# Six-axis robot arm with suction tool for porcelain plates

## Who needs it and why
Machine builders fit this arm into cells that clean the rims of unfired porcelain plates. It holds a plate by suction, turns its rim against a wet sponge wheel and sets it on a stack.

## Work
- Payload 2 kg, tool and plate included, centred 100 mm ahead of the tool flange
- Plate 286 mm across, 0.8 kg; the sponge drags at its rim with up to 10 N
- Greatest horizontal reach, base axis to flange: at least 850 mm
- Base turns at least 280°; plate turns a full 360° without being let go
- Every axis at least 130°/s
- Repeats within ±0.1 mm

## Fit
- Base with plugs within 400 × 250 mm
- Mass with tool and plate at most 45 kg
- Bed: four M8 threads at 194 × 176 mm, 20 mm deep; locating stops 10 mm high in front and on the right
- Tool flange to ISO 9409-1-31.5-4-M5
- Builder's cabinet: amplifiers for 200 V motors, 24 V, two size 6B connectors, two 4 mm air tubes

## Safety and service
- Splashed with clay slurry: IP54
- Arm stays up when power fails; plate stays held for 5 s when air fails
- Cell is told whether a plate is held
- Swinging axes survive their end stops at full speed
- A joint's drive is changed without rewiring; axes are zeroed without instruments

## Volume and maker
- 300 a year
- Maker machines, fabricates, wires and assembles; foundries, forges, moulders, platers and board makers supply it.

## Design

## What the plate and the sponge ask of each joint

The hard case is the arm stretched level. With estimated masses for upper arm, elbow, forearm, wrist and load, the shoulder (J2) holds 9.81 × (5.6 × 0.18 + 6.8 × 0.36 + 3.8 × 0.60 + 1.5 × 0.77 + 2 × 0.96) = 86 Nm. The sponge adds 10 N × 1.03 m, which makes 97 Nm.

| Axis | Steady need, Nm | Rated, Nm | Limited by |
|---|---|---|---|
| J1 waist | 11 | 87 | gear |
| J2 shoulder | 97 | 109 | motor: 1.27 × 120 × 0.72; gear 137 |
| J3 elbow | 34 | 55 | motor: 0.64 × 120 × 0.72 |
| J4 forearm twist | 6.2 | 22 | gear |
| J5 wrist pitch | 6.2 | 7.8 | gear |
| J6 roll | 1.4 | 6 | motor |

J2 peaks at 250 Nm, which leaves about 150 Nm for speeding up. At 150°/s its motor turns 150 × 120 / 6 = 3000 rpm.

## Reach, and where the arm carries its motors

| Choice | Taken | Weighed | Why the other loses |
|---|---|---|---|
| Links | 360 and 400 mm | 300 and 360 mm | reaches 859 mm, only 9 above the target |
| Upper arm | one beam on the left | fork round the shoulder | the drive's cap ends 162 mm right of the middle, so a second limb makes the arm over 310 mm wide |
| J1 to J3 drives | motor and strain wave gear on the axis | motors in the base, with belts | belt stretch would add to the error at the flange |
| J2 gear | size 32 | size 25 | rated 87 Nm against 97 |
| J2 gear form | component set, 110 mm | housed unit, 138 mm | leaves 3.5 mm of wall in a 145 mm barrel |
| J5 motor | across the forearm, with a belt | on the wrist's pivot | 107 mm of motor and 28 of gear make a wrist 135 mm wide |

Reach is 100 + 360 + √(400² + 100²) + 85 = 957 mm.

## A one-sided beam that must not twist

The elbow, forearm, wrist and load weigh 138 N and hang about 113 mm beside the beam's middle: 16 Nm of torsion. The upper arm is therefore a closed box. Its cast cover lies metal to metal on the rim, with fourteen M4 screws and two dowels. One dowel sits in a slot, so the distance between the dowels may scatter.

Each end of the beam is held by eight M8 screws on a 56 mm circle. At 17 kN and a friction of 0.15 they carry 8 × 17,000 × 0.15 × 0.028 = 571 Nm, 2.3 times J2's peak.

## Three large drives with a hole through them

A frameless motor, two ball bearings, a brake and an encoder sit on one hollow shaft. A steel tube with an 18 mm bore runs through it and keeps the wires off the fast shaft. J1 and J3 use gears with their own bearing. J2's component set needs a steel housing and a 60 × 90 × 13 crossed roller bearing. J1's 217 Nm peak tilts that bearing, which counts as 2 × 217 / 0.074 = 5.9 kN on its 74 mm race, and J1's end stop tilts it harder; the supplier must confirm both loads.

Bearing and seat widths differ by hundredths, so J2's hub has its shoulder ground to suit its own bearing. The two stay together for life.

## A slim wrist, and a tool whose hoses stand still

J4's motor lies beside its axis and drives a hollow shaft by a 24:36 belt, so wires and air pass down the middle. J5's belt runs under the left cover and the wrist's wires under the right one. J6's motor lies on its axis inside the wrist.

The suction tool's spindle turns inside a collar held by a stay on the wrist. The plate can turn 400° while the air tubes stay still. The 76 mm cup seals on about 70 mm: 38 cm² × 6 N/cm² = 230 N at −0.6 bar, against 8 N of plate. That vacuum bends the 5 mm plate to about 1.24 × 0.06 × (35 / 5)² = 3.6 MPa, which may crack unfired porcelain; the buyer must give its strength before the vacuum is set.

## What is cast, moulded, turned and cut

| Pieces | Material | Process and what it asks |
|---|---|---|
| Base, shoulder, upper arm and its cover, elbow block, forearm, wrist housing | A356, T6 | sand cast, then milled: cores, 1° draft, 2 mm stock |
| Motor caps, elbow cap, motor and belt covers | PC-ABS V0 | injection moulded: 2.5 mm main walls, draft from the rim |
| Motor housings, end shields, encoder covers, J5 bearing housing | 6061-T6 | turned, then drilled |
| Output plates, pulleys, trunnion, tool adapter | 7075-T6 | turned, then milled |
| J2 gear housing and hub | C45 | turned; the hub is also ground |
| Rotor shafts, J4 shaft | 42CrMo4 | turned, hardened, ground |
| Tool flange and spindle | stainless 303 | turned |
| Cable tubes; tool stem | stainless 304; 6061-T6 | sawn from tube |
| Panel, brackets, motor plates, stops | S235 | laser cut, some bent or drilled |
| Hatch, top plate, wrist lid | 5052-H32 | laser cut |

Sand casting suits 300 arms a year because a pattern takes the curved, hollow links in one piece. Walls are nominally 5 mm in base and shoulder and 4 mm in the links that J2 lifts. One motor cap fits both shoulder and elbow, so its mould makes 600 a year.

Motors, gears, brakes, encoders, bearings, seals, belts, ejector and cup are bought.

## Slurry, stops and loss of power

Lip seals guard J1 to J4. At J5 a V-ring guards the right bearing, and the gear's own seal the left side. J6 has a ring with a 0.25 mm gap ahead of the gear's own seal. The arm's foam-sealed covers stand on feet or spacer rings that squeeze their foam from 1.5 to 1 mm.

J1 to J5 have brakes. J2's holds 2.5 × 120 = 300 Nm, before losses. Non-return valves keep the vacuum, and a switch reports it.

J1 to J3 run into urethane blocks. I estimate 36 J at J1 and 54 J at J2, which crush their blocks by about 41 and 37 %. J1's blow averages 36 / (0.41 × 0.018) = 4,900 N at 114 mm, or 556 Nm. J4 and J5 have hardened pins in grooves.

## Wires that twist, and joints that come apart

Five harnesses part at plugs small enough to pass the tubes, so a drive comes out with no contact drawn. Across J1 the wires twist 160° in 440 mm, or 364° a metre. At J4 it is 160° in 320 mm, or 500° a metre. Along the axis alone J1 has 560 and J4 520. J5's fine single wires take 120° in 135 mm, or 889.

The large drives are built on the bench. Then base, shoulder, upper arm, elbow, forearm and wrist go together in that order, followed by harnesses, covers and tool. J1, J2, J3 and J6 are zeroed by a pin through two holes, J4 and J5 by a key across the joint.

## Does it do the job?

| Target | Verdict |
|---|---|
| 2 kg and 10 N of drag | met by calculation for the joints; J2 is closest to its continuous rating, 97 of 109 Nm, and its motor's heat in the closed barrel is still to be worked out. The cup's grip on a wet, dusty plate against 1.4 Nm of twist is to be tested |
| Reach 850 mm | met, 957 |
| Base 280°, plate 360° | met, 320° and 400° |
| 130°/s | met, 150 on the slowest axes |
| ±0.1 mm | to be tested |
| 45 kg | met by estimate, 37.5; to be weighed |
| Base 400 × 250 mm | met, 359 × 225 over plugs and datum pads |
| Bed threads and stops | met; M8 × 35 bolts enter 16 mm, and the pads are 11 mm high |
| Tool flange | met: four M5 on 31.5 mm, 20 mm recess, 5 mm pin hole |
| Cabinet, connectors, air | met: 200 V motors, 24 V brakes and sensors, two size 6B connectors, two 4 mm unions |
| IP54 | to be tested; J6's gap is the weak place |
| Arm stays up | met for J1 to J5; J6 has no brake, so an off-centre tool could turn and would need one |
| Plate held 5 s without air | to be tested, as unfired porcelain may leak |
| Plate signal | met: the vacuum switch's two outputs run to the signal connector |
| End stops | not shown: the blows on J2's bearing and on J4's and J5's uncushioned pins must be calculated, then tested; J6 has only the controller's limit |
| Drive change, zeroing | met; cable ties are cut and renewed, but no contact is drawn |
| 300 a year | processes chosen for it; not costed |

Other weak spots:
- Thick places in the elbow block and forearm may hold small voids. Their first castings need an X-ray.
- The faces of J2's gear set must be checked against the supplier's drawing before its housing is cut.
- The twist at J1 and J4 comes close to what the data cable allows, and J5's wires twist most, so all three need a life test.

design.py (build123d, millimetres) builds the pieces and their assembly, and ends with product, the parts list, where each made piece names the folder of its shop programs. Its other words: bodies: what moves as one, the first standing still; joins: how the copies of a body hold; joints: a tree, each at 0 in the pose drawn; couples: gears, screws, belts and cables; order: each copy with the way it comes from, and how far; show: about six seconds of the product at work; stands: false if it is held, hung or bolted down; mounted: what a wall, door or bench holds; yearly: how many are made in a year; spec: the ratings, loads, sizes and flows of such a product; drives: what moves each axis; tools: tool points with their payload; harnesses: wires and cables with their ends, holds and runs, cut to length. Part 1 of 5:

FILE: design.py
"""Six-axis articulated arm, 2 kg payload, with a suction tool for porcelain plates.

Each link has its own frame: X along the link, Y to the robot's left, Z up.
"""
from dataclasses import dataclass
from functools import cache
from math import acos, asin, atan2, cos, degrees, hypot, pi, radians, sin, sqrt, tan

from build123d import *


# ---- Axes
SHOULDER_AHEAD, SHOULDER_HIGH = 100, 350
UPPER_ARM, ELBOW_OFFSET, FOREARM, WRIST_TO_FLANGE = 360, 100, 400, 85
# Each axis as it stands, its limits, and its speed. J2 counts from upright; J3 and J5 count downward from straight.
POSE = {"J1": -2, "J2": 38, "J3": 117, "J4": 0, "J5": -86, "J6": 0}
LIMITS = {"J1": (-160, 160), "J2": (-45, 135), "J3": (10, 130), "J4": (-160, 160), "J5": (-120, 120), "J6": (-200, 200)}
SPEED = {"J1": 150, "J2": 150, "J3": 180, "J4": 180, "J5": 180, "J6": 250}
OVERRUN, PITCH_OVERRUN = 2, 0.5  # degrees from a limit to its stop, less the play of a pin; J5 stops before the tool meets the forearm
ORIGIN = {"J1": 0, "J2": 0, "J3": 30, "J4": 0, "J5": 0, "J6": 180}  # where an axis is mastered: J4 and J5 by a key laid across the joint, the others by a pin
KEY_W, KEY_L, KEY_DEEP = 5, 6, 1.5  # the key's slot in each link

# ---- Shop sizes
WALL, THIN_WALL, COVER_WALL = 5, 4, 2.5  # base and shoulder; the links that J2 lifts; moulded covers
COVER_FILLET = COVER_WALL / 2  # where two walls of a moulded cover meet
DRAFT, STOCK, CORE_PRINT = 1, 2, 20
EDGE_BREAK = 0.3  # on the milled edges of the castings
GASKET, GASKET_GAP = 1, 0.8  # rubber under the steel lids of the base, as cut and as squeezed
FOAM, FOAM_GAP, FOOT_RIM = 1.5, 1, 1.5  # closed-cell foam under the covers and lids of the arm, which stand on a foot or a spacer ring round each screw
JOINT_GAP = 1
LEAD_IN, SLIP, PRESS, HUB_PRESS = 0.5, 0.04, 0.02, 0.03  # chamfer; play of a pilot; interference of a pin and of a hub
K5 = 0.01  # interference of a bearing's ring, or its play where it slides
PITCH = {2: 0.4, 2.5: 0.45, 3: 0.5, 4: 0.7, 5: 0.8, 6: 1, 8: 1.25, 10: 1.5}
CLEAR = {2: 2.4, 2.5: 2.9, 3: 3.4, 4: 4.5, 5: 5.5, 6: 6.6, 8: 9}
M8_WASHER_D, M8_WASHER_T = 16, 1.6  # ISO 7089


def polar(r, angle, x=0, y=0):
    return (x + r * cos(radians(angle)), y + r * sin(radians(angle)))


def circle_of(pcd, count, first=0):
    return [polar(pcd / 2, first + 360 * k / count) for k in range(count)]


def corners(w, h, x=0, y=0):
    return [(x + i * w / 2, y + j * h / 2) for i, j in ((1, 1), (-1, 1), (-1, -1), (1, -1))]


# ---- Large drive of J1, J2 and J3: Z is its axis, z = 0 the face that the next link is bolted to
PLATE_D, PLATE_T, SPIGOT_D, SPIGOT_H = 90, 14, 40, 3
LINK_BOLTS, LINK_DOWEL, GREASE_WAYS = [*circle_of(56, 4, 27.5), *circle_of(56, 4, -27.5)], [(29, 0)], circle_of(54, 2, 90)  # eight M8 at 17 kN hold 570 Nm by friction
GEAR25 = dict(od=110, spline=85, spline_t=12, ring=13, long=34, race=88, cup=62.5, bore=24, inner=circle_of(77, 16), outer=circle_of(102, 12, 15), keep=circle_of(102, 2, 90), m=4)
GEAR_BACK = -PLATE_T - GEAR25["long"]
DRIVE_FLANGE_D, DRIVE_SEAT, HOUSING_D, HOUSING_PLAY, HOUSING_END = 114, -58, 90, 0.1, -114
STATOR_D, STATOR_BORE, STATOR_Z, STACK, SHORT_STACK, END_TURNS = 76, 44, -72, 26, 13, 6
SHAFT_D, SHAFT_BORE, ROTOR_SEAT, ENCODER_SEAT_Z, SHAFT_END = 25, 21, 28, -131, -149
FRONT_BEARING_Z, REAR_BEARING_Z, SHIELD_BACK = -63, -117, -121
RETAINER_D, RETAINER_T, RETAINER_BOLTS = 54, 3, circle_of(46, 3)  # it clamps the rear bearing, which locates the rotor
SPRING_D, SPRING_BORE, SPRING_T, SPRING_WAVES, SPRING_H, SPRING_FREE = 36.5, 30, 0.8, 4, 2, 2.7  # it presses on the sliding front bearing with 200 N, more than the wave generator's thrust
SHIELD_BOLTS, BRAKE_BOLTS, ENCODER_BOLTS = circle_of(83, 4, 45), circle_of(64, 3, 60), circle_of(45, 2, 0)
BRAKE_D, BRAKE_T, ENCODER_D, ENCODER_T = 71, 16, 52, 12
BRAKE_BACK, BRAKE_SPIGOT, BRAKE_RIM, BRAKE_RIM_H = SHIELD_BACK - BRAKE_T, 33, 56, 2  # the spigot centres the brake in the end shield; the rim centres the encoder and its cover
ENCODER_COVER_T, ENCODER_COVER_END, BUSH_D = 3, -156, 24
LEAD_HOLE, POWER_SOCKET, BRAKE_SOCKET, ENCODER_SOCKET = (0, 39), (0, 40.2, -133), (0, -40.2, -137), (0, -20, -157)
TUBE_D, TUBE_WALL, TUBE_END, TUBE_PLAY, GROMMET_LIP = 19, 0.5, -158, 0.1, 2
BRACKET_BOLTS, BRACKET_T, BRACKET_R, BRACKET_LEG = [(40.5, 7), (40.5, -7)], 3, 58, 32
BRACKET_FOOT, BRACKET_W, BRACKET_NECK, BRACKET_TIE, BRACKET_POST = 36, 24, 14, 25, 40
DRIVE_RECESS, JOINT_SEAL_W, BULKHEAD = 115, 9, 12

# ---- Gear of J2: a cup-type component set of size 32 (faces as CSF-32-2A) in a housing of its own, behind a crossed roller bearing 6013
SPLINE_HOLES = circle_of(100, 12, 15)
GEAR32 = dict(od=110, spline_t=14, pilot=90, pilot_h=3, cup=82, room=86, long=42, boss=52, boss_t=3.2, hole=26, inner=circle_of(40, 8, 22.5), outer=SPLINE_HOLES[1:6] + SPLINE_HOLES[7:], keep=SPLINE_HOLES[::6], m=5)
ROLLER_BORE, ROLLER_RACE, ROLLER_D, ROLLER_W, ROLLER_SHOULDERS, ROLLER_FRONT = 60, 74, 90, 13, (68, 82), -20
BEARING_CAP_T, CLAMP_PLATE_T, CUP_WASHER_T, CUP_CAM_SEAT = 4, 3, 1.5, 12
OUTER_NIP, INNER_NIP = 0.15, 0.02  # each seat is so much shorter than its ring, so that cap and clamp plate squeeze it; the hub's shoulder is ground to suit its own ring
ROLLER_BACK = ROLLER_FRONT - ROLLER_W
GEAR_HOUSING_FACE, HUB_SHOULDER = ROLLER_FRONT - OUTER_NIP, ROLLER_FRONT - INNER_NIP
CUP_FLOOR = ROLLER_BACK - CLAMP_PLATE_T
CUP_INSIDE, CUP_MOUTH = CUP_FLOOR - GEAR32["boss_t"], CUP_FLOOR - GEAR32["long"]
SPLINE_FACE = CUP_MOUTH + GEAR32["spline_t"]
DEEPER = GEAR_BACK - CUP_MOUTH  # its motor lies so much further in

# ---- Stops of J1, J2 and J3: a dog runs into a urethane block; the arm's are the harder, as they also catch its fall
STOP_T, BUFFER_W = 18, 18
DOG_IN, DOG_OUT, DOG_ANGLE, DOG_PIN, DOG_PIN_DEEP = 50, 68, 37, (63.5, 0), 12  # the angle lies between the middles of dog and block as they meet
DOG_BOLTS = [polar(DOG_PIN[0], angle) for angle in (13, -13)]
ARM_BUFFER_R, ARM_BUFFER_L, ARM_BUFFER_H = 57, 36, 20
WEDGE_FROM, WEDGE_TO, WEDGE_PIN, WEDGE_PIN_DEEP, WEDGE_BOLTS = 94, 140, (112, 0), 14, [(131, 7), (131, -7)]
WAIST_BUFFER_R, WAIST_BUFFER_L, WAIST_DOG_HALF = 114, 44, 8

# ---- Base
FOOT_L, FOOT_W, FOOT_T, FOOT_BOLTS = 230, 220, 21, corners(194, 176)
FOOT_BOLT_L, FOOT_FLAT_Z, FOOT_FLAT_Y = 35, 17.5, 79  # each bolt has a washer on a milled flat that is left bare
FOOT_SEAT = FOOT_FLAT_Z + M8_WASHER_T
PAD_L, PAD_H, PAD_OUT = 140, 11, 5
BODY_CORNER, BODY_BULGE, LIP_CORNER, LIP_BULGE = 80, 98, 86, 105
LIP_LOW, BASE_TOP, LUG_LOW, WAIST_Z = 213, 235.5, 200, 238
BOX_HALF, BOX_BACK, BOX_LOW, BOX_TOP, HOOD_BACK, HOOD_LOW, HOOD_ROOT = 82, -147, 14, 233.5, -206, 203, 162
PANEL_X, PANEL_Z, PANEL_W, PANEL_H, PANEL_T = -148, 92, 136, 128, 4
PANEL_BOLTS = [*corners(124, 116), (62, 0), (-62, 0)]
SOCKET_SPOTS, SOCKET_BOLTS, AIR_INLETS = [(-26, 10), (26, 10)], corners(32, 70), [(-20, -42), (20, -42)]  # size 6B housings
BATTERY_X, BATTERY_Y, BATTERY_Z, BATTERY_W, BATTERY_H, BATTERY_T = -113, 84, 160, 58, 76, 3
NICHE_BACK, NICHE_Y, NICHE_TOP = -130, 58, 102
BATTERY_BOLTS = corners(48, 66)
BOTTOM_X, BOTTOM_L, BOTTOM_W, BOTTOM_Z = -20, 186, 128, 6
BOTTOM_BOLTS = [*corners(150, 118), (0, 59), (0, -59)]
BRIDGE_X, BRIDGE_TOP, SPUR = -44, 46, 14  # the harness is tied to a spur on a cast bar
BOARD_X, BOARD_L, BOARD_W, BOARD_T, BOARD_BOLTS = -76, 44, 92, 1.6, corners(35, 83)
BASE_EARTH, EARTH_RING, WASHER_T = (36, BRIDGE_X + SPUR, -38), 1, 0.8  # z, x and y of its seat; what lies under the screw

# ---- Barrels and their caps
BARREL_R, TIP_R, TIP_AT, BARREL_RIGHT, LINK_Y = 72.5, 24, 92, -82, 78
BARREL_LEFT = LINK_Y - JOINT_GAP
BARREL_ROOM = 70  # half the length of the room inside
FLANK = degrees(asin((BARREL_R - TIP_R) / TIP_AT))
CAP_SKIRT, CAP_H, CAP_END_R, CAP_END_TIP_R = 50, 79, 47, 14
CAP_BOLTS = [(106, 0), (0, 63), (-63, 0), (0, -63)]
CAP_SEAT, BARREL_EARTH = 4, polar(59, -135)
SHOULDER_TIP, ELBOW_TIP = 180, 180 - FLANK  # where the teardrops point
SHOULDER_STOP, ELBOW_STOP = 180, 270

# ---- Shoulder
TURRET_R, TURRET_TOP, TURRET_FLOOR = 88, 262, 250
SLAB_FRONT, SLAB_BACK, SLAB_HALF, SLAB_LOW, SLAB_TOP = 150, -72, 75, 258, 290
SLAB_NOSE_R = 40
NECK_HALF = 54
EAR_T = 7  # ear of the mastering pin, about as thick as the turret's wall
BAND_R, BAND_W = 72, 10  # the barrel steps down to a band at the joint
BARREL_SCREWS, BARREL_SCREW_SEAT = [(SHOULDER_AHEAD, 54), (SHOULDER_AHEAD, 66)], SHOULDER_HIGH + BAND_R - 0.3
HATCH_X, HATCH_Z, HATCH_L, HATCH_W, HATCH_BOLTS = 2, 378, 112, 96, corners(100, 84)
HATCH_OPEN_L, HATCH_OPEN_W, HATCH_OPEN_R = HATCH_L - 18, HATCH_W - 20, 14
HATCH_BEVEL_L, HATCH_BEVEL_W, HATCH_BEVEL_R = 30, 12, 12  # the rim's upper end is bevelled from below, so that the barrel's wall can feed it
HATCH_LIP, HATCH_ROOT = 4, 8  # the bevel's depth under the seat, at the opening and at its root

# ---- Upper arm
ARM_HALF, ARM_INNER, ARM_RIM, ARM_OUTER, HUB_R, HUB_Y = 46, 81, 137, 148, 75, 108
HUB_FLOOR, STOP_ROOM_IN, STOP_ROOM_OUT, LUG_T = 90, 46, 70.5, 9
PANEL_NOSE, PANEL_CORNER, PANEL_RISE = 80, 106, 2.5
ARM_LUG = (16, 14, 2, 64, 48)  # length, width, corner, x, z
ARM_BOLT_Z, ARM_BOLT_PITCH = 38, 60
ARM_BOLTS = [(-ARM_BOLT_Z, 0), (UPPER_ARM + ARM_BOLT_Z, 0), *(spot for k in (1, 3, 5) for spot in corners(k * ARM_BOLT_PITCH, 2 * ARM_BOLT_Z, UPPER_ARM / 2))]
ARM_DOWELS = [(ARM_BOLT_PITCH, ARM_BOLT_Z), (UPPER_ARM - ARM_BOLT_PITCH, -ARM_BOLT_Z)]
DOWEL_FIT, DOWEL_SLOT_L = 5.03, 7  # the cover has a hole for the first dowel, and for the second a slot that points at the first
ARM_TIES, ARM_TIE_Y, ARM_EARTH = [(110, 0), (250, 0)], 110, (94, 180, 22)
ARM_COVER_WALL = 3.5

# ---- Elbow block
CROWN, CROWN_R, EDGE_R = 59, 105, 7
BLOCK_HALF, NOSE_HALF, BLOCK_LOW, TAPER_FROM, TAPER_TO, NOSE_X = 71, 59, 46, -18, 16, 76
SEAM_X, SEAM_SLANT, TAIL_X, TAIL_HIGH, TAIL_SLOPE = -100, 9, -140, 112, 46
TAIL_BOLTS, TAIL_SEAT = corners(127, 62, 0, -9), 4
GREASE_X, GREASE_OFF, GREASE_Y = 54, 18.5, -7  # the two ways run above and below the J4 axis and open inside the circular spline
GREASE_INLET, GREASE_VENT = (GREASE_X, ELBOW_OFFSET - GREASE_OFF), (GREASE_X, ELBOW_OFFSET + GREASE_OFF)
NAME_PAD, NAME_PAD_H = (41, 61, 34), 0.8  # x from, x to, half its width
TWIST_WALL_X, TWIST_BOSS_X, TWIST_SEAL_D, TWIST_SEAL_W = 47, 44, 90, 5
POST_D, POST_ROOT_D, POST_L = 12, 15, 63
TWIST_BRACKET_X, TWIST_BRACKET_R, TWIST_BRACKET_BOSS, TWIST_BUNDLE_R = -79, 75, 7, 4.7  # the harness is tied on the J4 axis, far behind the gear

# ---- J4 and J5 drives
GEAR17 = dict(od=80, spline=60, spline_t=10, ring=11, long=31, race=63, cup=43, bore=22, inner=circle_of(54, 12), outer=circle_of(74, 12, 15), keep=[], m=3, o_rings=(46, 66))
TWIST_GEAR_X = 59
TWIST_FACE_X = TWIST_GEAR_X + GEAR17["long"]
TWIST_TUBE_D, TWIST_TUBE_X, TWIST_TUBE_END, TWIST_PULLEY_SEAT, TWIST_STOP_R = 15, 8, 140, 19.5, 50
TUBE_BOSS_D, TUBE_BOSS_END, INPUT_SEAL_DEEP = 24, 134, 12.5
BELT_PITCH, BELT_W, BELT_T, PITCH_LINE, SMALL_TEETH, LARGE_TEETH = 3, 6, 1.2, 0.38, 24, 36  # HTD 3M
PULLEY_W, PULLEY_FLANGE, TOOTH_GAP, TOOTH_DEEP = 11, 1, 2, 1.3
PULLEY_NOSE, SET_SCREW_Z, TWIST_BELT_X, PITCH_BELT_Y = 1.5, 7, 15, 67.5
TWIST_CENTRES, PITCH_CENTRES = 37, 129  # belts of 165 and 330
SERVO, SERVO_PILOT, SERVO_SHAFT, SERVO_SHAFT_L, SERVO_BOLTS = 40, 30, 8, 25, circle_of(46, 2, 45)
SERVO_100_L, SERVO_50_L, SERVO_SOCKETS, SERVO_SOCKET_Y = 119.5, 107, (32, 50), 11
MOTOR_PLATE_T, MOTOR_PLATE_BOLTS = 4, [(0, 29), (0, -29)]
GEAR14_D, GEAR14_L, GEAR14_HUB, GEAR14_BORE = 56, 28, 36, 6
GEAR14_CASE, GEAR14_TAPPED, GEAR14_PILOT, GEAR14_CENTRE = circle_of(49, 6, 30), circle_of(49, 6, 0), 40, 14
GEAR14_OUT = [polar(14.5, 90 * k + side) for k in range(4) for side in (-15, 15)]
PITCH_GEAR_Y, PITCH_HOUSING_D, PITCH_HOUSING_BOLTS = 22, 74, circle_of(66, 6, 0)
PITCH_SEAL_TRACK, PITCH_BEARING_Z, PITCH_PULLEY_Z, ROLL_SEAL_D, ROLL_SEAL_Z = 10, 4.5, 14.5, 15, 2.5
PITCH_GROOVE_D, PITCH_GROOVE_W, PITCH_CLIP_BORE = 16.8, 1.1, 12.6  # groove as DIN 472 for a 16 bore; its circlip holds the J5 input bearings against the pull of the wave generator
PITCH_GROOVE_Z = PITCH_BEARING_Z - PITCH_GROOVE_W
TRUNNION_Y, TRUNNION_PILOT, TRUNNION_D, TRUNNION_BORE, TRUNNION_BOLTS = -42, 48, 62, 21, circle_of(55, 4, 45)
TRUNNION_T, GUIDE_FACE, GUIDE_T, GUIDE_BORE = 2.5, 6, 1.6, 18
V_RING_SEAT, V_RING_D, V_RING_W = 37, 45, 6
PITCH_STOP_R, STOP_PIN, STOP_PIN_L, STOP_PIN_DEEP, STOP_GROOVE = 36, 5, 20, 15, 6

# ---- Forearm
FORE_HALF, FORE_ROOT, FORK_HALF, CHEEK_Y, CHEEK_R, CROTCH_X, CROTCH_TOP = 56, NOSE_X + JOINT_GAP, 34, 50, 46, 313, 304
SIDE_X, SIDE_R, SIDE_T = 208, 45, 3.5
BOX_FOOT, BOX_ROOF, BOX_Y = (219, 321, -43, 32), (236, 309, -41, 25), 84  # x from, x to, z from, z to
WEDGE_Y, WEDGE_END, WEDGE_HALF = 69, 438, 33
BELT_COVER_Y, BELT_NOSE_R, BELT_NOSE_ANGLES = 82, 40.5, (30, -30)
RIGHT_BOLTS = [(266, 39.5), (214, -37), (335, -39.5), polar(40, 58, FOREARM), polar(40, -30, FOREARM)]
LEFT_BOLTS = [*corners(150, 76, 292), (310, 38), (310, -38), *(polar(BELT_NOSE_R, angle, FOREARM) for angle in BELT_NOSE_ANGLES)]
LID_X, LID_Z, LID_L, LID_W, LID_BOLTS, AIR_OUTLETS = 248, 53, 108, 62, corners(96, 52), [(-28, -13), (-28, 13)]
ACCESSORY_HOLES, ACCESSORY_SEAT = [(213, -44), (321, -44)], 46
FORE_BRIDGE_X, CHEEK_TIE, FORE_EARTH = 208, (328, 0), (308, 22)
PITCH_KEY_X, PITCH_KEY_Z = -30, 48.5  # from the J5 axis

# ---- Wrist and flange
WRIST_HALF, WRIST_HIGH, WRIST_BACK, WRIST_FRONT, WRIST_EDGE = 32, 50, -66, 66, 12
WRIST_LID, WRIST_LID_BOLTS = (58, 72), corners(48, 62)
FLANGE_D, FLANGE_T, FLANGE_RECESS, FLANGE_BOLTS, FLANGE_PIN = 40, 10, 20, circle_of(31.5, 4, 45), [(15.75, 0)]  # ISO 9409-1-31.5-4-M5
ROLL_GEAR_X = WRIST_TO_FLANGE - FLANGE_T
RING_D, RING_FRONT = 63, 81
ROLL_PIN_Z = 2.5
ADAPTER_T, MINI, MINI_L, MINI_PILOT, MINI_BOLTS = 6, 25, 68, 20, circle_of(28, 2, 45)
ROLL_SEAT_X = ROLL_GEAR_X - GEAR14_L - ADAPTER_T
WRIST_BRIDGE, WRIST_EARTH = (-22, -8, -24), (-38, 0, 21)
STAY_BOLTS, STAY_T, STAY_SEAT = [(55, 20), (55, -20)], 3, 48
LID_T, HATCH_T = 2, 3  # the hatch and the top plate are the thicker

# ---- Suction tool: z = 0 on the flange
TOOL_ADAPTER_D, TOOL_ADAPTER_T = 50, 12
TOOL_PIN_D, TOOL_PIN_HEAD, TOOL_PIN_SHANK, TOOL_PIN_LAND = 5, 5, 7, 1.5  # the spigot centres the adapter; this diamond pin only clocks it
SHANK_D, SHANK_SCREWS, SEAL_TRACKS, SPINDLE_NOSE_D, SPINDLE_L = 16, (180, 270), (19, 18), 12, 84
COLLAR_D, COLLAR_FROM, COLLAR_TO, COLLAR_FLAT, PORT_Z = 56, 13, 63, 26, 40
COLLAR_NOSE_D = 40
STAY_PIN_Z, EJECTOR_H, NOZZLE_Z = 20, 50, 40
STEM_D, STEM_WALL, STEM_FROM, STEM_TO, CUP_D, CUP_H = 16, 4, 67, 169, 76, 22
DISH_D, DISH_FOOT_D, DISH_DEEP, DISH_T = 286, 168, 21, 5


# ---------------------------------------------------------------- Faces of a link, and outlines

def up(z, x=0, y=0):
    return Plane((x, y, z), (1, 0, 0), (0, 0, 1))


def down(z, x=0, y=0):
    return Plane((x, y, z), (1, 0, 0), (0, 0, -1))


def left(y, x=0, z=0):
    return Plane((x, y, z), (1, 0, 0), (0, 1, 0))


def right(y, x=0, z=0):
    return Plane((x, y, z), (1, 0, 0), (0, -1, 0))


def front(x, y=0, z=0):
    return Plane((x, y, z), (0, 1, 0), (1, 0, 0))


def back(x, y=0, z=0):
    return Plane((x, y, z), (0, -1, 0), (-1, 0, 0))


def turned(plane, angle):
    return Plane(plane.location * Rot(0, 0, angle))


def outline(plane, points, r=0):
    """A polygon on the plane; a third number rounds that corner, r all the others."""
    area = sum(a[0] * b[1] - a[1] * b[0] for a, b in zip(points, [*points[1:], points[0]]))
    with BuildSketch() as sketch:
        Polygon(*[p[:2] for p in (points if area > 0 else points[::-1])], align=None)
        for x, y, *own in points:
            if radius := own[0] if own else r:
                fillet(sketch.vertices().sort_by_distance((x, y, 0))[0], radius)
    return plane * sketch.face()


def oblong(plane, w, h, r, x=0, y=0):
    return outline(plane, corners(w, h, x, y), r)


def disc(plane, d, x=0, y=0):
    return Face(Wire.make_circle(d / 2, Plane(plane.location * Pos(x, y))))


def discs(plane, d, spots):
    return [disc(plane, d, *spot) for spot in spots]


def teardrop(plane, r, tip_r, tip_at=None):
    """Two circles and their tangents; the small one lies on +X, by default where the flanks have the barrels' slope."""
    tip_at = tip_at or (r - tip_r) / sin(radians(FLANK))
    touch = degrees(acos((r - tip_r) / tip_at))
    with BuildSketch() as sketch:
        with BuildLine():
            ThreePointArc(polar(r, touch), (-r, 0), polar(r, -touch))
            Line(polar(r, -touch), polar(tip_r, -touch, tip_at))
            ThreePointArc(polar(tip_r, -touch, tip_at), (tip_at + tip_r, 0), polar(tip_r, touch, tip_at))
            Line(polar(tip_r, touch, tip_at), polar(r, touch))
        make_face()
    return plane * sketch.face()


def bulged(plane, corner, bulge, r=EDGE_R):
    """A square whose sides are arcs."""
    with BuildSketch() as sketch:
        with BuildLine():
            for side in range(0, 360, 90):
                ThreePointArc(polar(corner * sqrt(2), side - 45), polar(bulge, side), polar(corner * sqrt(2), side + 45))
        make_face()
        fillet(sketch.vertices(), r)
    return plane * sketch.face()


def crowned(plane, half, low=None, inset=0):
    """Section of elbow block and forearm: flat sides under a crown; low is the height of the lower corners where the underside is flatter."""
    half, top, radius = half - inset, CROWN - inset, CROWN_R - inset
    edge = top - radius + sqrt(radius**2 - half**2)
    low = -edge if low is None else low + inset
    with BuildSketch() as sketch:
        with BuildLine():
            Line((half, low), (half, edge))
            ThreePointArc((half, edge), (0, top), (-half, edge))
            Line((-half, edge), (-half, low))
            ThreePointArc((-half, low), (0, -top), (half, low))
        make_face()
        fillet(sketch.vertices(), EDGE_R)
    return plane * sketch.face()


def tongue(plane, start, r, end=FOREARM, corner=6):
    """Outline of a fork cover: square behind, round about the wrist's pivot."""
    with BuildSketch() as sketch:
        with BuildLine():
            Polyline((end, r), (start, r), (start, -r), (end, -r))
            ThreePointArc((end, -r), (end + r, 0), (end, r))
        make_face()
        fillet(sketch.vertices().group_by(Axis.X)[0], corner)
    return plane * sketch.face()


def lean(length):
    return length * tan(radians(DRAFT))


def parted(plane, behind, ahead, half, radii):
    """A plan view whose ends lean in from the parting at y = 0; radii from the front left corner round."""
    return outline(plane, [(ahead + lean(half), 0), (ahead, half, radii[0]), (behind, half, radii[1]), (behind - lean(half), 0), (behind, -half, radii[2]), (ahead, -half, radii[3])])


# ---------------------------------------------------------------- Machined features; a plane's Z points out of the metal

def rod(plane, d, start, end, spot=(0, 0), d_end=None):
    at = Plane(plane.location * Pos(*spot, start))
    return Solid.make_cylinder(d / 2, end - start, at) if d_end is None else Solid.make_cone(d / 2, d_end / 2, end - start, at)


@dataclass
class Facing:
    """An open flat, w by h about the plane's origin."""
    name: str
    plane: Plane
    w: float
    h: float
    stock: float = 2 * STOCK

    def solids(self):
        return [Solid.extrude(oblong(self.plane, self.w, self.h, 0), self.plane.z_dir * (self.stock + 1))]


@dataclass
class Pocket:
    """A pocket or step with round corners, whose floor is the plane."""
    name: str
    plane: Plane
    w: float
    h: float
    r: float
    stock: float

    def solids(self):
        return [Solid.extrude(oblong(self.plane, self.w, self.h, self.r), self.plane.z_dir * self.stock)]


@dataclass
class Bore:
    """A round seat below the plane, opened from a cored hole; one that fits has a lead-in."""
    name: str
    plane: Plane
    d: float
    depth: float
    cored: float = 0
    fit: bool = False

    def solids(self):
        lead = [rod(self.plane, self.d - 2, -LEAD_IN - 1, 0, d_end=self.d + 2 * LEAD_IN)] if self.fit else []
        return [rod(self.plane, self.d, -self.depth, 0), *lead]


@dataclass
class Holes:
    """Holes below the plane: "drill", "tap", "ream", or "flat" for counterbores and spot faces. jig: drilled in a jig, with a long drill."""
    name: str
    plane: Plane
    spots: list
    d: float
    depth: float
    kind: str = "drill"
    jig: bool = False

    @property
    def drill(self):
        """Diameter and full depth of the first drill."""
        if self.kind == "tap":
            return self.d - PITCH[self.d], self.depth + 2 * PITCH[self.d]
        return (self.d - 0.2, self.depth + (0 if self.jig else 1)) if self.kind == "ream" else (self.d, self.depth)

    def solids(self):
        d, depth = self.drill
        point = 0 if self.kind == "flat" else d / 2 / tan(radians(59 if self.jig else 70))
        steps = [(self.d / 2, -self.depth), (d / 2, -self.depth)] if d != self.d else []
        section = Face(Wire.make_polygon([(r, 0, z) for r, z in dict.fromkeys([(0, 0), (self.d / 2, 0), *steps, (d / 2, -depth), (0, -depth - point)])]))
        hole = Solid.revolve(section, 360, Axis.Z)
        return [hole.moved(self.plane.location * Pos(*spot)) for spot in self.spots]


@dataclass
class Groove:
    """An arc groove about the plane's origin."""
    name: str
    plane: Plane
    r: float
    width: float
    depth: float
    start: float = 0
    end: float = 360

    def solids(self):
        section = oblong(Plane.XZ, self.width, self.depth, 0, self.r, -self.depth / 2)
        arc = Solid.revolve(section, self.end - self.start, Axis.Z).moved(turned(self.plane, self.start).location)
        ends = [] if self.end - self.start == 360 else (self.start, self.end)
        return [arc, *(rod(self.plane, self.width, -self.depth, 0, polar(self.r, angle)) for angle in ends)]


@dataclass
class Deburr:
    """The square edges round the faces that lie in the plane are broken by EDGE_BREAK; the break is not drawn"""
    name: str
    plane: Plane

    def solids(self):
        return []


@dataclass
class Mouths(Deburr):
    """The same at the mouths of counterbores that run out in a rounded face."""
    spots: list
    d: float


@dataclass
class PadEdges(Deburr):
    """The same at the ends and the far edge of a pad milled from the side; that edge lies along the plane's Y, and X points out of the metal."""
    length: float


def machine(features):
    """Takes the features out of the part that is being built."""
    for feature in features:
        tools = feature.solids()
        for tool in [tools] if isinstance(feature, Holes) else tools:
            add(tool, mode=Mode.SUBTRACT)


def drive_seat(face, gear=GEAR25, deeper=0):
    """Where a large drive sits in a casting; face is the drive's output face."""
    seat = face.offset(DRIVE_SEAT - deeper)
    return [Bore("seat of the joint seal", face.offset(-JOINT_GAP), DRIVE_RECESS, DOG_PIN_DEEP + 11, DRIVE_RECESS - 2 * STOCK, fit=True),
            Bore("seat of the drive", seat.offset(STOCK + 1), DRIVE_RECESS, STOCK + 1, HOUSING_D - 2 * STOCK),
            Bore("pilot of the drive", seat, HOUSING_D, BULKHEAD + 1, HOUSING_D - 2 * STOCK, fit=True),
            Holes("drive screws", seat, gear["outer"], gear["m"], BULKHEAD + 1.5, "tap", jig=True)]


def dog_seat(face):
    """Where a stop dog stands on a barrel's end; the face's X points at it."""
    return [Holes("screws of the stop dog", face, DOG_BOLTS, 5, DOG_PIN_DEEP + 1.5, "tap"), Holes("dowel of the stop dog", face, [DOG_PIN], 6 - PRESS, DOG_PIN_DEEP, "ream")]


def dog_boss(face):
    return Solid.extrude(oblong(face.offset(-1), 20, 46, 6, DOG_PIN[0]), face.z_dir * (-DOG_PIN_DEEP - 8))


def link_seat(face, thick):
    """Where a link is bolted to a large drive."""
    inside = Plane(face.location * Pos(0, 0, -thick - STOCK - 1) * Rot(180, 0, 0))
    return [Bore("seat of the spigot", face, SPIGOT_D, SPIGOT_H + 0.5, fit=True),
            Bore("way of the harness", face, 30, thick + STOCK + 1),
            Holes("link screws", face, LINK_BOLTS, CLEAR[8], thick + STOCK + 1),
            Holes("dowel", face, LINK_DOWEL, 6.03, 7, "ream"),
            Holes("ways to the grease nipple and its vent", face, GREASE_WAYS, 9, thick + STOCK + 1),
            Holes("spot faces of the link screws", inside, LINK_BOLTS, M8_WASHER_D + 2, STOCK + 1, "flat")]


def drive_room(face, wide, deeper=0):
    """The cored room round a large gear, with its mouth and the hole for the motor."""
    mouth, pilot, floor = DRIVE_RECESS / 2 - STOCK, HOUSING_D / 2 - STOCK, DRIVE_SEAT - deeper + STOCK
    under = DRIVE_SEAT - deeper - BULKHEAD - 2
    with BuildPart() as room:
        revolve(outline(Plane.XZ, [(0, CORE_PRINT), (mouth - 1, CORE_PRINT), (mouth, -9), (wide, -13), (wide, floor, 3), (pilot, floor), (pilot, under), (0, under)]))
    return room.part.moved(face.location)


def key_slot(floor, stock=KEY_DEEP):
    """A slot for the mastering key, along the floor's X and open at the link's edge, where the floor's origin lies."""
    return Pocket("slot of the mastering key", floor, 2 * KEY_L, KEY_W, 2.2, stock + 0.5)


def core_block(face, length, both=False, r=3):
    """A prism with rounded ends, which leaves fillets in the casting."""
    with BuildPart() as block:
        extrude(face, length, both=both)
        fillet(block.faces().filter_by(lambda f: abs(f.normal_at().dot(face.normal_at())) > 0.999).edges(), r)
    return block.part


def tie_bar(x, top, half, way, y=0, thick=8):
    """A bar across a casting, with a spur that reaches past x along the harness."""
    with BuildPart() as bar:
        extrude(oblong(Plane.XZ, thick, thick, 2, x - way * SPUR, top - thick / 2), half, both=True)
        extrude(oblong(front(x - way * SPUR, y, top - thick / 2), 6, thick - 1, 2), way * (SPUR + 6))
    return bar.part


def barrel_mouth(rim):
    """The cored opening under a motor cap, between the lugs of its screws and of the earth screw."""
    with BuildPart() as mouth:
        extrude(teardrop(rim.offset(-20), BARREL_R - WALL - 1, TIP_R - WALL - 1), 20 + CORE_PRINT, taper=DRAFT)
        for x, y in [*CAP_BOLTS, BARREL_EARTH]:
            lug = turned(rim.offset(CORE_PRINT + 1), degrees(atan2(y, x)))
            loft([oblong(lug, 32, 16, 7, hypot(x, y) + 8), oblong(lug.offset(-CORE_PRINT - 22), 30, 14, 6, hypot(x, y) + 8)], mode=Mode.SUBTRACT)
    return mouth.part


def cap_seat(rim):
    return [Facing("seat of the motor cap", Plane(rim.location * Pos(22, 0)), 196, 152, 3 * STOCK),
            Holes("cap screws", rim, CAP_BOLTS, 5, 8.5, "tap"),
            Holes("earth screw", rim, [BARREL_EARTH], 4, 7, "tap"),
            Deburr("seat of the motor cap", rim)]


def earth_seat(face, d=16):
    return [Holes("seat of the earth lead", face.offset(STOCK + 1), [(0, 0)], d, STOCK + 1, "flat"), Holes("earth screw", face, [(0, 0)], 4, 7, "tap")]


def creases(part, least=10):
    """The edges at which the surface turns by more than this angle."""
    normals = {}
    for face in part.faces():
        for edge in face.edges():
            normals.setdefault(edge, []).append(face.normal_at(edge @ 0.5))
    return ShapeList(edge for edge, pair in normals.items() if pair[0].get_angle(pair[-1]) > least)


def screw_wells(seat, spots, m, head, through, high):
    """Takes a moulded cover's screw holes, and the wells over them, out of the part that is being built."""
    add([rod(seat, head, 0, high, spot, head + lean(high) + 0.1) for spot in spots], mode=Mode.SUBTRACT)
    add([rod(seat, CLEAR[m], -through - 2 * FOAM_GAP, 0, spot) for spot in spots], mode=Mode.SUBTRACT)


def cover_feet(rim, spots, m):
    """The feet under a moulded cover's rim: the screws clamp these, and the foam round them keeps its thickness."""
    return [rod(rim, CLEAR[m] + 2 * FOOT_RIM, -FOAM_GAP, 0, spot, CLEAR[m] + 2 * FOOT_RIM + 0.4) for spot in spots]


# ---------------------------------------------------------------- Base

WAIST_FACE = up(WAIST_Z)
PANEL_FACE = back(PANEL_X, 0, PANEL_Z)
BATTERY_FACE = left(BATTERY_Y, BATTERY_X, BATTERY_Z)
BOTTOM_FACE = down(BOTTOM_Z, BOTTOM_X)
WEDGE_FACE = turned(up(WAIST_Z - JOINT_GAP), 180)
BASE_EARTH_FACE = down(*BASE_EARTH)


def wedge_pad(z):
    return outline(WEDGE_FACE.offset(z), [(TURRET_R - 10, 17), (WEDGE_TO, 17, 3), (WEDGE_TO + 1, 0), (WEDGE_TO, -17, 3), (TURRET_R - 10, -17)])


@cache
def base_skin():
    low = -2 * STOCK
    with BuildPart() as foot:
        extrude(outline(Plane.XZ, [(-FOOT_L, low), (FOOT_L, low), (FOOT_L, FOOT_T), (-FOOT_L, FOOT_T)]), FOOT_W / 2 + 10, both=True, taper=DRAFT)
        with BuildPart(mode=Mode.INTERSECT):
            extrude(parted(up(low - 1), -FOOT_L / 2, FOOT_L / 2, FOOT_W / 2, [8] * 4), 2 * FOOT_T)
            extrude(oblong(up(low - 1), 20, PAD_L, 0, FOOT_L / 2 + PAD_OUT + STOCK - 10), PAD_H - low + 1)
            extrude(oblong(up(low - 1), PAD_L, 20, 0, 0, 10 - FOOT_W / 2 - PAD_OUT - STOCK), PAD_H - low + 1)
    with BuildPart() as lip:
        extrude(outline(Plane.XZ, [(-FOOT_L, LIP_LOW), (FOOT_L, LIP_LOW), (FOOT_L, BASE_TOP), (-FOOT_L, BASE_TOP)]), LIP_BULGE + 5, both=True, taper=DRAFT)
        for x, y in corners(2 * BODY_CORNER - 6, 2 * BODY_CORNER - 8):
            extrude(oblong(up(LUG_LOW), 22, 32, 0, x, y), LIP_LOW - LUG_LOW + 5)
        extrude(bulged(up(LUG_LOW - 1), LIP_CORNER, LIP_BULGE), 50, mode=Mode.INTERSECT)
        fillet([e for e in lip.edges() if e.center().Z > BASE_TOP - 3 and abs(e.center().Y) > 1], 2)
    with BuildPart() as box:
        extrude(outline(Plane.XZ, [(-40, BOX_LOW), (-40, BOX_TOP), (HOOD_BACK, BOX_TOP), (HOOD_BACK, HOOD_LOW), (BOX_BACK, HOOD_ROOT), (BOX_BACK, BOX_LOW)], 6), BOX_HALF, both=True, taper=DRAFT)
        fillet([e for e in box.edges() if abs(e.center().Y) > BOX_HALF - 0.1], 3)
        for side in (left(NICHE_Y, NICHE_BACK + 50, NICHE_TOP - 50), right(-NICHE_Y, NICHE_BACK + 50, NICHE_TOP - 50)):  # niches over the rear foot bolts
            loft([oblong(side, 100, 100, 4), oblong(side.offset(30), 103, 103, 5.5)], mode=Mode.SUBTRACT)
    with BuildPart() as skin:
        extrude(bulged(up(FOOT_T / 2), BODY_CORNER, BODY_BULGE), LIP_LOW - 3)
        add([foot.part, lip.part, box.part])
        # Two lugs, level with the datum pads, carry the casting in its first set-ups and are then milled off
        extrude(oblong(Plane.XZ, 24, 16, 1, FOOT_L / 2 + PAD_OUT + STOCK - 12, LIP_LOW + 10), 12, both=True, taper=DRAFT)
        extrude(oblong(right(5 - LIP_BULGE, 0, LIP_LOW + 10.5), 24, 16, 1), FOOT_W / 2 + PAD_OUT + STOCK + 5 - LIP_BULGE, taper=DRAFT)
        extrude(disc(up(BASE_TOP - 5), 2 * TURRET_R - 4), WAIST_Z + 1 - BASE_TOP + 5)
        extrude(wedge_pad(-8), 8 + STOCK)
        extrude(oblong(PANEL_FACE.offset(-6), PANEL_W + 2, PANEL_H + 2, 6), 6 + STOCK)
        extrude(oblong(BATTERY_FACE.offset(-5), BATTERY_W + 1, BATTERY_H + 1, 4), 5 + STOCK, taper=3)
    return skin.part


@cache
def base_room():
    roof, seat = BOX_TOP - WALL - 1, WAIST_Z + DRIVE_SEAT
    with BuildPart() as room:
        add(core_block(outline(Plane.XZ, [(-40, BOX_LOW + 7), (-40, roof), (HOOD_BACK + 6, roof), (HOOD_BACK + 6, HOOD_LOW + 3), (PANEL_X + 9, HOOD_ROOT + 2), (PANEL_X + 9, BOX_LOW + 7)], 4), BOX_HALF - WALL, both=True))
        for side in (left(NICHE_Y - WALL, NICHE_BACK, NICHE_TOP - 50), right(WALL - NICHE_Y, NICHE_BACK, NICHE_TOP - 50)):
            extrude(oblong(side, 200, 112, 8), 30, mode=Mode.SUBTRACT)
        add(core_block(bulged(up(BOX_LOW + 2), BODY_CORNER - WALL, BODY_BULGE - WALL), roof - BOX_LOW - 1))
        # The sleeve that carries the waist drive, its ribs, the stop's boss and rib, and the harness bridge with the earth boss
        extrude(disc(up(seat - BULKHEAD), DRIVE_RECESS + 16), 80, mode=Mode.SUBTRACT)
        for angle in (45, 135):
            extrude(oblong(turned(up(seat - BULKHEAD + 2), angle), 215, WALL, 0), 80, mode=Mode.SUBTRACT)
        extrude(teardrop(up(WAIST_Z, 2 - WEDGE_BOLTS[0][0]), 15, 9, WEDGE_BOLTS[0][0] - 2 - WEDGE_PIN[0]), -WEDGE_PIN_DEEP - 8, mode=Mode.SUBTRACT)
        extrude(oblong(WEDGE_FACE, WALL + 1, 2 * BOX_HALF, 0, WEDGE_PIN[0] + 8), -WEDGE_PIN_DEEP - 12, mode=Mode.SUBTRACT)
        add(tie_bar(BRIDGE_X, BRIDGE_TOP, BODY_BULGE, -1), mode=Mode.SUBTRACT)
        extrude(disc(BASE_EARTH_FACE.offset(STOCK), 11), -13, mode=Mode.SUBTRACT)
        add(drive_room(WAIST_FACE, DRIVE_RECESS / 2 + 2))
        extrude(oblong(BOTTOM_FACE.offset(-18), BOTTOM_L - 18, BOTTOM_W - 26, 8), 24 + CORE_PRINT)
        extrude(oblong(PANEL_FACE.offset(-12), PANEL_W - 34, PANEL_H - 20, 8), 12 + CORE_PRINT)
        extrude(oblong(BATTERY_FACE.offset(-10), BATTERY_W - 19, BATTERY_H - 13, 5), 10 + CORE_PRINT, taper=DRAFT)
    return room.part


BASE_FIRST_CUTS = [
    Facing("seat of the panel", PANEL_FACE, PANEL_W + 4, PANEL_H + 4, STOCK),
    Holes("panel screws", PANEL_FACE, PANEL_BOLTS, 4, 11, "tap"),
    Pocket("seat of the battery cover", BATTERY_FACE, BATTERY_W + 6, BATTERY_H + 6, 6.5, STOCK + 1),
    Holes("battery cover screws", BATTERY_FACE, BATTERY_BOLTS, 3, 8.5, "tap"),
    Facing("top", up(WAIST_Z - JOINT_GAP, (TURRET_R - WEDGE_TO) / 2), TURRET_R + WEDGE_TO + 6, 2 * TURRET_R + 4, STOCK),
    Deburr("seat of the panel", PANEL_FACE), Deburr("seat of the battery cover", BATTERY_FACE),
]
BASE_CUTS = [
    Facing("foot", down(0), FOOT_L + 20, FOOT_W + 20),
    Pocket("recess of the bottom plate", BOTTOM_FACE, BOTTOM_L + 2, BOTTOM_W + 2, 11, BOTTOM_Z),
    Holes("bottom plate screws", BOTTOM_FACE, BOTTOM_BOLTS, 4, 7, "tap"),
    *earth_seat(BASE_EARTH_FACE),
    Holes("foot bolts", down(0), FOOT_BOLTS, CLEAR[8], FOOT_T + 1),
    Pocket("front datum", down(PAD_H + 1, FOOT_L / 2 + PAD_OUT + 12), 24, PAD_L + 30, 11, PAD_H + 1),
    Pocket("side datum", down(PAD_H + 1, 0, -FOOT_W / 2 - PAD_OUT - 12), PAD_L + 30, 24, 11, PAD_H + 1),
    *drive_seat(WAIST_FACE),
    *[Pocket("tooling lug", Plane(Rot(0, 0, angle) * Pos(LIP_BULGE + 11.2, 0, LIP_LOW - 3)), 24, 56, 11, BASE_TOP - LIP_LOW + 3) for angle in (0, -90)],
    Holes("screws of the stop wedge", WEDGE_FACE, WEDGE_BOLTS, 6, WEDGE_PIN_DEEP + 1, "tap"),
    Holes("dowel of the stop wedge", WEDGE_FACE, [WEDGE_PIN], 8 - PRESS, WEDGE_PIN_DEEP, "ream"),
    Deburr("foot", down(0)), Deburr("seat of the bottom plate", BOTTOM_FACE), Deburr("top", up(WAIST_Z - JOINT_GAP)),
    PadEdges("front datum", down(PAD_H, FOOT_L / 2 + PAD_OUT), PAD_L), PadEdges("side datum", turned(down(PAD_H, 0, -FOOT_W / 2 - PAD_OUT), 90), PAD_L),
]
FOOT_CUTS = [Pocket("flat of a foot bolt", side(way * FOOT_FLAT_Y, x, FOOT_FLAT_Z + 7), 31, 14, 6.5, FOOT_W / 2 + 1 - FOOT_FLAT_Y) for side, way in ((left, 1), (right, -1)) for x, _ in FOOT_BOLTS[:2]]
FOOT_EDGES = [Deburr("left side of the foot", left(FOOT_W / 2)), Deburr("right side of the foot", right(-FOOT_W / 2))]


def make_base():
    with BuildPart() as base:
        add(base_skin())
        add(base_room(), mode=Mode.SUBTRACT)
        machine(BASE_FIRST_CUTS + BASE_CUTS + FOOT_CUTS)
    return base.part


# ---------------------------------------------------------------- Shoulder

SHOULDER_FACE = left(LINK_Y, SHOULDER_AHEAD, SHOULDER_HIGH)
SHOULDER_RIM = turned(right(BARREL_RIGHT, SHOULDER_AHEAD, SHOULDER_HIGH), SHOULDER_TIP)
SHOULDER_STOP_FACE = turned(SHOULDER_FACE.offset(-JOINT_GAP), -SHOULDER_STOP)
HATCH_FACE = Plane(Pos(HATCH_X, 0, HATCH_Z) * Rot(0, -FLANK, 0))


def neck_profile(inset):
    """Side view of the neck between slab and barrel; its back lies just under the hatch."""
    low, high = (HATCH_FACE.from_local_coords((x, 0, -1 - 2 * inset)) for x in (-HATCH_L / 2 - 5 + inset, HATCH_L / 2 + 2))
    return outline(Plane.XZ, [(SLAB_BACK + 5 + inset, SLAB_LOW + 8), (70, SLAB_LOW + 8), (70, high.Z), (high.X, high.Z), (low.X, low.Z, 6)])

def slab_plan(plane, inset):
    return parted(plane, SLAB_BACK + inset + 2, SLAB_FRONT - inset - 2, SLAB_HALF - inset, [4, 24 - inset, 24 - inset, SLAB_NOSE_R - inset])


@cache
def shoulder_skin():
    middle, swell = SHOULDER_RIM.offset(BARREL_RIGHT), lean(-BARREL_RIGHT)
    with BuildPart() as slab:
        extrude(outline(Plane.XZ, [(SLAB_BACK, SLAB_LOW), (SLAB_FRONT, SLAB_LOW), (SLAB_FRONT, SLAB_TOP + 14), (46, SLAB_TOP + 14), (40, SLAB_TOP), (SLAB_BACK, SLAB_TOP)], 5), SLAB_HALF + 1, both=True, taper=DRAFT)
        extrude(slab_plan(up(WAIST_Z), 0), 100, mode=Mode.INTERSECT)
    with BuildPart() as skin:
        extrude(teardrop(middle, BARREL_R + swell, TIP_R + swell), TURRET_R, both=True, taper=DRAFT)
        band = turned(left(BARREL_LEFT - BAND_W, SHOULDER_AHEAD, SHOULDER_HIGH), SHOULDER_TIP)
        split(bisect_by=band, keep=Keep.BOTTOM)
        extrude(teardrop(band, BAND_R, TIP_R - BARREL_R + BAND_R), 2 * BAND_W, taper=DRAFT)
        add(slab.part)
        extrude(neck_profile(0), NECK_HALF, both=True, taper=DRAFT)
        revolve(outline(Plane.XZ, [(0, WAIST_Z - STOCK), (TURRET_R, WAIST_Z - STOCK), (TURRET_R, TURRET_TOP + 2, 4), (0, TURRET_TOP + 5)]))
        extrude(oblong(HATCH_FACE.offset(-5), HATCH_L + 2, HATCH_W + 2, 6), 5 + STOCK)
        dog_end, ear_end = WAIST_BUFFER_R + WAIST_BUFFER_L / 2 + 1, -WEDGE_PIN[0] - 8
        extrude(outline(Plane.XZ, [(TURRET_R - 4, WAIST_Z + 1), (dog_end, WAIST_Z + 1, 3), (dog_end, SLAB_LOW + 4), (TURRET_R - 4, SLAB_LOW + 4)]), WAIST_DOG_HALF, both=True, taper=2)  # dog of the waist stop
        extrude(outline(Plane.XZ, [(SLAB_BACK + 4, SLAB_LOW), (SLAB_BACK + 4, SLAB_LOW + EAR_T), (ear_end, SLAB_LOW + EAR_T, 2), (ear_end, SLAB_LOW, 2)]), WAIST_DOG_HALF, both=True, taper=2)  # ear of the mastering pin
        split(bisect_by=left(BARREL_LEFT + STOCK), keep=Keep.BOTTOM)
    return skin.part


@cache
def shoulder_room():
    middle = SHOULDER_RIM.offset(BARREL_RIGHT)
    with BuildPart() as room:
        add(core_block(teardrop(middle.offset(-BARREL_ROOM), BARREL_R - WALL + 0.5, TIP_R - WALL + 0.5), 2 * BARREL_ROOM, r=2))
        extrude(oblong(up(SLAB_LOW + 8), 82, 2 * BARREL_ROOM, 0, SHOULDER_AHEAD - 9) & slab_plan(up(SLAB_LOW + 8), WALL), 40)
        extrude(slab_plan(up(SLAB_LOW + 6), WALL), SLAB_TOP - SLAB_LOW - 12)
        add(core_block(neck_profile(WALL), NECK_HALF - WALL, both=True))
        revolve(outline(Plane.XZ, [(0, TURRET_FLOOR + STOCK), (40, TURRET_FLOOR + STOCK), (48, WAIST_Z + 8), (TURRET_R - 6, WAIST_Z + 8, 3), (TURRET_R - 6, SLAB_LOW, 3), (60, SLAB_LOW), (60, SLAB_LOW + 9), (0, SLAB_LOW + 9)]))
        split(bisect_by=left(BARREL_LEFT - WALL), keep=Keep.BOTTOM)
        extrude(disc(SHOULDER_FACE.offset(DRIVE_SEAT - DEEPER + STOCK), 2 * BARREL_R - 9, 3), -BULKHEAD - STOCK, mode=Mode.SUBTRACT)
        extrude(oblong(SHOULDER_FACE.offset(DRIVE_SEAT - DEEPER), 74, 40, 0, -3, 68), -BULKHEAD, mode=Mode.SUBTRACT)  # its web down to the slab
        add(drive_room(SHOULDER_FACE, DRIVE_RECESS / 2 + 2, DEEPER))
        add(dog_boss(SHOULDER_STOP_FACE), mode=Mode.SUBTRACT)
        add(barrel_mouth(SHOULDER_RIM))
        extrude(oblong(HATCH_FACE.offset(-16), HATCH_OPEN_L, HATCH_OPEN_W, HATCH_OPEN_R), 16 + CORE_PRINT)
        bevel_x = (HATCH_OPEN_L - HATCH_BEVEL_L) / 2
        loft([oblong(HATCH_FACE.offset(-HATCH_ROOT), HATCH_BEVEL_L + 2 * HATCH_BEVEL_W, HATCH_OPEN_W + 2 * HATCH_BEVEL_W, HATCH_BEVEL_R, bevel_x),
              oblong(HATCH_FACE.offset(-HATCH_LIP), HATCH_BEVEL_L, HATCH_OPEN_W, HATCH_OPEN_R, bevel_x)], ruled=True)  # bevel under the hatch's rim
        extrude(oblong(up(SLAB_TOP), HATCH_W - 24, HATCH_W - 24, 14), SHOULDER_HIGH - SLAB_TOP)  # the way of the link screws and their spot facer
    return room.part


SHOULDER_CUTS = [
    Facing("foot of the turret", down(WAIST_Z), 2 * TURRET_R + 4, 2 * TURRET_R + 4, STOCK),
    *link_seat(down(WAIST_Z), TURRET_FLOOR - WAIST_Z),
    Holes("hole of the mastering pin", down(SLAB_LOW), [(-WEDGE_PIN[0], 0)], 8.03, EAR_T + 1, "ream"),
    Facing("end of the barrel", left(BARREL_LEFT, SHOULDER_AHEAD - 35, SHOULDER_HIGH - 20), 224, 194),
    *drive_seat(SHOULDER_FACE, GEAR32, DEEPER),
    *dog_seat(SHOULDER_STOP_FACE),
    *cap_seat(SHOULDER_RIM),
    Facing("seat of the hatch", HATCH_FACE, HATCH_L + 4, HATCH_W + 4, STOCK),
    Holes("hatch screws", HATCH_FACE, HATCH_BOLTS, 4, 10, "tap"),
    Holes("seats of the blanking screws", up(BARREL_SCREW_SEAT + STOCK), BARREL_SCREWS, 9, STOCK, "flat"),
    Holes("accessory holes", up(BARREL_SCREW_SEAT), BARREL_SCREWS, 4, 8, "tap"),
    Deburr("foot of the turret", down(WAIST_Z)), Deburr("end of the barrel", left(BARREL_LEFT)), Deburr("seat of the hatch", HATCH_FACE),
]


def make_shoulder():
    with BuildPart() as shoulder:
        add(shoulder_skin())
        add(shoulder_room(), mode=Mode.SUBTRACT)
        machine(SHOULDER_CUTS)
    return shoulder.part


def cap_body(inset, start):
    """The cap's skirt and chamfered end, or the room inside them."""
    r, tip, shrink = BARREL_R - inset, TIP_R - inset, 1.5 * lean(CAP_SKIRT)
    with BuildPart() as body:
        loft([teardrop(up(start), r, tip), teardrop(up(CAP_SKIRT - inset / 2), r - shrink, tip - shrink),
              teardrop(up(CAP_H - inset), CAP_END_R - inset / 2, CAP_END_TIP_R - inset / 2)], ruled=True)
        fillet([e for e in body.edges() if e.bounding_box().size.Z < 0.1 and e.center().Z > 0], 4)
    return body.part


def make_motor_cap():
    with BuildPart() as room:
        add(cap_body(COVER_WALL, -1))
        for x, y in CAP_BOLTS:
            boss = turned(up(-2), degrees(atan2(y, x)))
            loft([oblong(boss, 29, 13, 6, hypot(x, y) + 8), oblong(boss.offset(CAP_H), 31, 15, 7, hypot(x, y) + 8)], mode=Mode.SUBTRACT)
        fillet([e for e in creases(room.part) if e.center().Z > 0], COVER_FILLET)
    with BuildPart() as cap:
        add(cap_body(0, 0))
        add(room.part, mode=Mode.SUBTRACT)
        add(cover_feet(up(0), CAP_BOLTS, 5))
        screw_wells(up(CAP_SEAT), CAP_BOLTS, 5, 9.2, CAP_SEAT, CAP_H)
    return cap.part


# ---------------------------------------------------------------- Upper arm

def at_dog(joint, angle, y):
    """A plane across that joint's hub, whose X points at the barrel's stop dog when the joint stands at this angle."""
    return turned(right(y), SHOULDER_STOP - 90 + angle) if joint == "J2" else turned(right(y, UPPER_ARM), ELBOW_STOP - angle)


def buffer_seats(joint, y):
    """For each end of the range, a plane whose X points at the middle of its buffer, and the side on which the buffer's lug stands."""
    (low, high), beyond, way = LIMITS[joint], OVERRUN + DOG_ANGLE, 1 if joint == "J2" else -1
    return [(at_dog(joint, low - beyond, y), -way), (at_dog(joint, high + beyond, y), way)]


@cache
def upper_arm_room():
    inner, rim = ARM_HALF - THIN_WALL - 1, ARM_RIM + STOCK
    with BuildPart() as room:
        extrude(teardrop(right(rim), inner, inner, UPPER_ARM), rim - HUB_Y, taper=1.5)
        extrude(discs(right(HUB_Y), 2 * inner - 2, [(0, 0), (UPPER_ARM, 0)]), HUB_Y - HUB_FLOOR - STOCK, taper=2)
        extrude(oblong(right(HUB_Y), UPPER_ARM - 2 * HUB_R - 2, 2 * inner - 2, 8, UPPER_ARM / 2), HUB_Y - ARM_INNER - 4, taper=2)
        fillet(room.edges().group_by(Axis.Y)[0], 3)
        extrude(discs(left(ARM_INNER), 15, ARM_BOLTS + ARM_DOWELS), rim - ARM_INNER + 1, taper=1.5, mode=Mode.SUBTRACT)
        extrude(disc(left(ARM_INNER, *ARM_EARTH[1:]), 14), ARM_EARTH[0] + STOCK - ARM_INNER, taper=2, mode=Mode.SUBTRACT)
        for x, _ in ARM_TIES:
            extrude(oblong(left(ARM_INNER), 6, 2 * ARM_HALF, 0, x), HUB_Y - ARM_INNER - 3, taper=2, mode=Mode.SUBTRACT)
            extrude(disc(left(ARM_INNER), 18, x), ARM_TIE_Y + STOCK - ARM_INNER, taper=2, mode=Mode.SUBTRACT)
    return room.part


@cache
def upper_arm_skin():
    rim = ARM_RIM + STOCK
    with BuildPart() as skin:
        extrude(discs(left(ARM_INNER), 2 * HUB_R, [(0, 0), (UPPER_ARM, 0)]), HUB_Y - ARM_INNER, taper=DRAFT)
        fillet(skin.edges().group_by(Axis.Y)[-1], 4)
        extrude(teardrop(left(ARM_INNER), ARM_HALF, ARM_HALF, UPPER_ARM), rim - ARM_INNER, taper=DRAFT)
        extrude(discs(right(ARM_INNER), 2 * HUB_R, [(0, 0), (UPPER_ARM, 0)]), ARM_INNER - LINK_Y + STOCK, taper=3)
        half = [(PANEL_NOSE, 12), (PANEL_CORNER, ARM_HALF - 2), (UPPER_ARM - PANEL_CORNER, ARM_HALF - 2), (UPPER_ARM - PANEL_NOSE, 12)]
        extrude(outline(right(ARM_INNER), half + [(x, -z) for x, z in half[::-1]], 6), PANEL_RISE, taper=20)
        extrude(oblong(left(ARM_INNER), *ARM_LUG[:4], -ARM_LUG[4]), ARM_LUG[1], taper=2)
    return skin.part


@cache
def stop_room(joint):
    """The ring in a hub in which the barrel's stop dog runs, between the lugs of its two buffers."""
    x, mouth, floor = UPPER_ARM * (joint == "J3"), LINK_Y - STOCK - 1, HUB_Y - WALL
    with BuildPart() as room:
        revolve(outline(up(0, x), [(STOP_ROOM_IN, mouth), (STOP_ROOM_OUT, mouth), (STOP_ROOM_OUT - 1, floor, 3), (STOP_ROOM_IN + 1, floor, 3)]), Axis((x, 0, 0), (0, 1, 0)))
        for seat, side in buffer_seats(joint, HUB_Y):
            extrude(oblong(seat, 44, LUG_T + 2 * lean(HUB_Y - LINK_Y), 0, ARM_BUFFER_R - 4, side * (ARM_BUFFER_L + LUG_T) / 2), HUB_Y - mouth + 1, taper=DRAFT, mode=Mode.SUBTRACT)
    return room.part


UPPER_ARM_CUTS = [
    *[cut for x in (0, UPPER_ARM) for cut in (Bore("face of the hub", right(LINK_Y - STOCK, x), 2 * HUB_R + 2, STOCK), *link_seat(right(LINK_Y, x), HUB_FLOOR - LINK_Y))],
    Pocket("stub of the gate", right(ARM_INNER + 18, -HUB_R - 7), 16, 50, 6.5, 22),
    Facing("seat of the cover", left(ARM_RIM, UPPER_ARM / 2), UPPER_ARM + 2 * ARM_HALF + 4, 2 * ARM_HALF + 4, STOCK),
    Holes("cover screws", left(ARM_RIM), ARM_BOLTS, 4, 10, "tap"),
    Holes("cover dowels", left(ARM_RIM), ARM_DOWELS, 5 - PRESS, 7, "ream"),
    *[Holes("hole of the mastering pin", at_dog(joint, ORIGIN[joint], HUB_Y - WALL), [DOG_PIN], 6.03, WALL + 1, "ream") for joint in ("J2", "J3")],
    Holes("seats of the tie mounts", left(ARM_TIE_Y + STOCK + 1), ARM_TIES, 21, STOCK + 1, "flat"),
    Holes("tie mount screws", left(ARM_TIE_Y), ARM_TIES, 3, 7, "tap"),
    *earth_seat(left(*ARM_EARTH)),
    Deburr("hubs", right(LINK_Y)), Deburr("seat of the cover", left(ARM_RIM)),
]


def make_upper_arm():
    with BuildPart() as arm:
        add(upper_arm_skin())
        add([upper_arm_room(), stop_room("J2"), stop_room("J3")], mode=Mode.SUBTRACT)
        machine(UPPER_ARM_CUTS)
    return arm.part


ARM_COVER_H, ARM_WELL_D, COVER_DOWELS = ARM_OUTER - ARM_RIM, 8, [(x, -y) for x, y in ARM_DOWELS]
DOWEL_LINE = degrees(atan2(ARM_DOWELS[1][1] - ARM_DOWELS[0][1], ARM_DOWELS[1][0] - ARM_DOWELS[0][0]))


@cache
def arm_cover_skin():
    with BuildPart() as skin:
        extrude(teardrop(up(-STOCK), ARM_HALF - 1, ARM_HALF - 1, UPPER_ARM), ARM_COVER_H + STOCK, taper=3)
        fillet(skin.edges().group_by(Axis.Z)[-1], 6)
    return skin.part
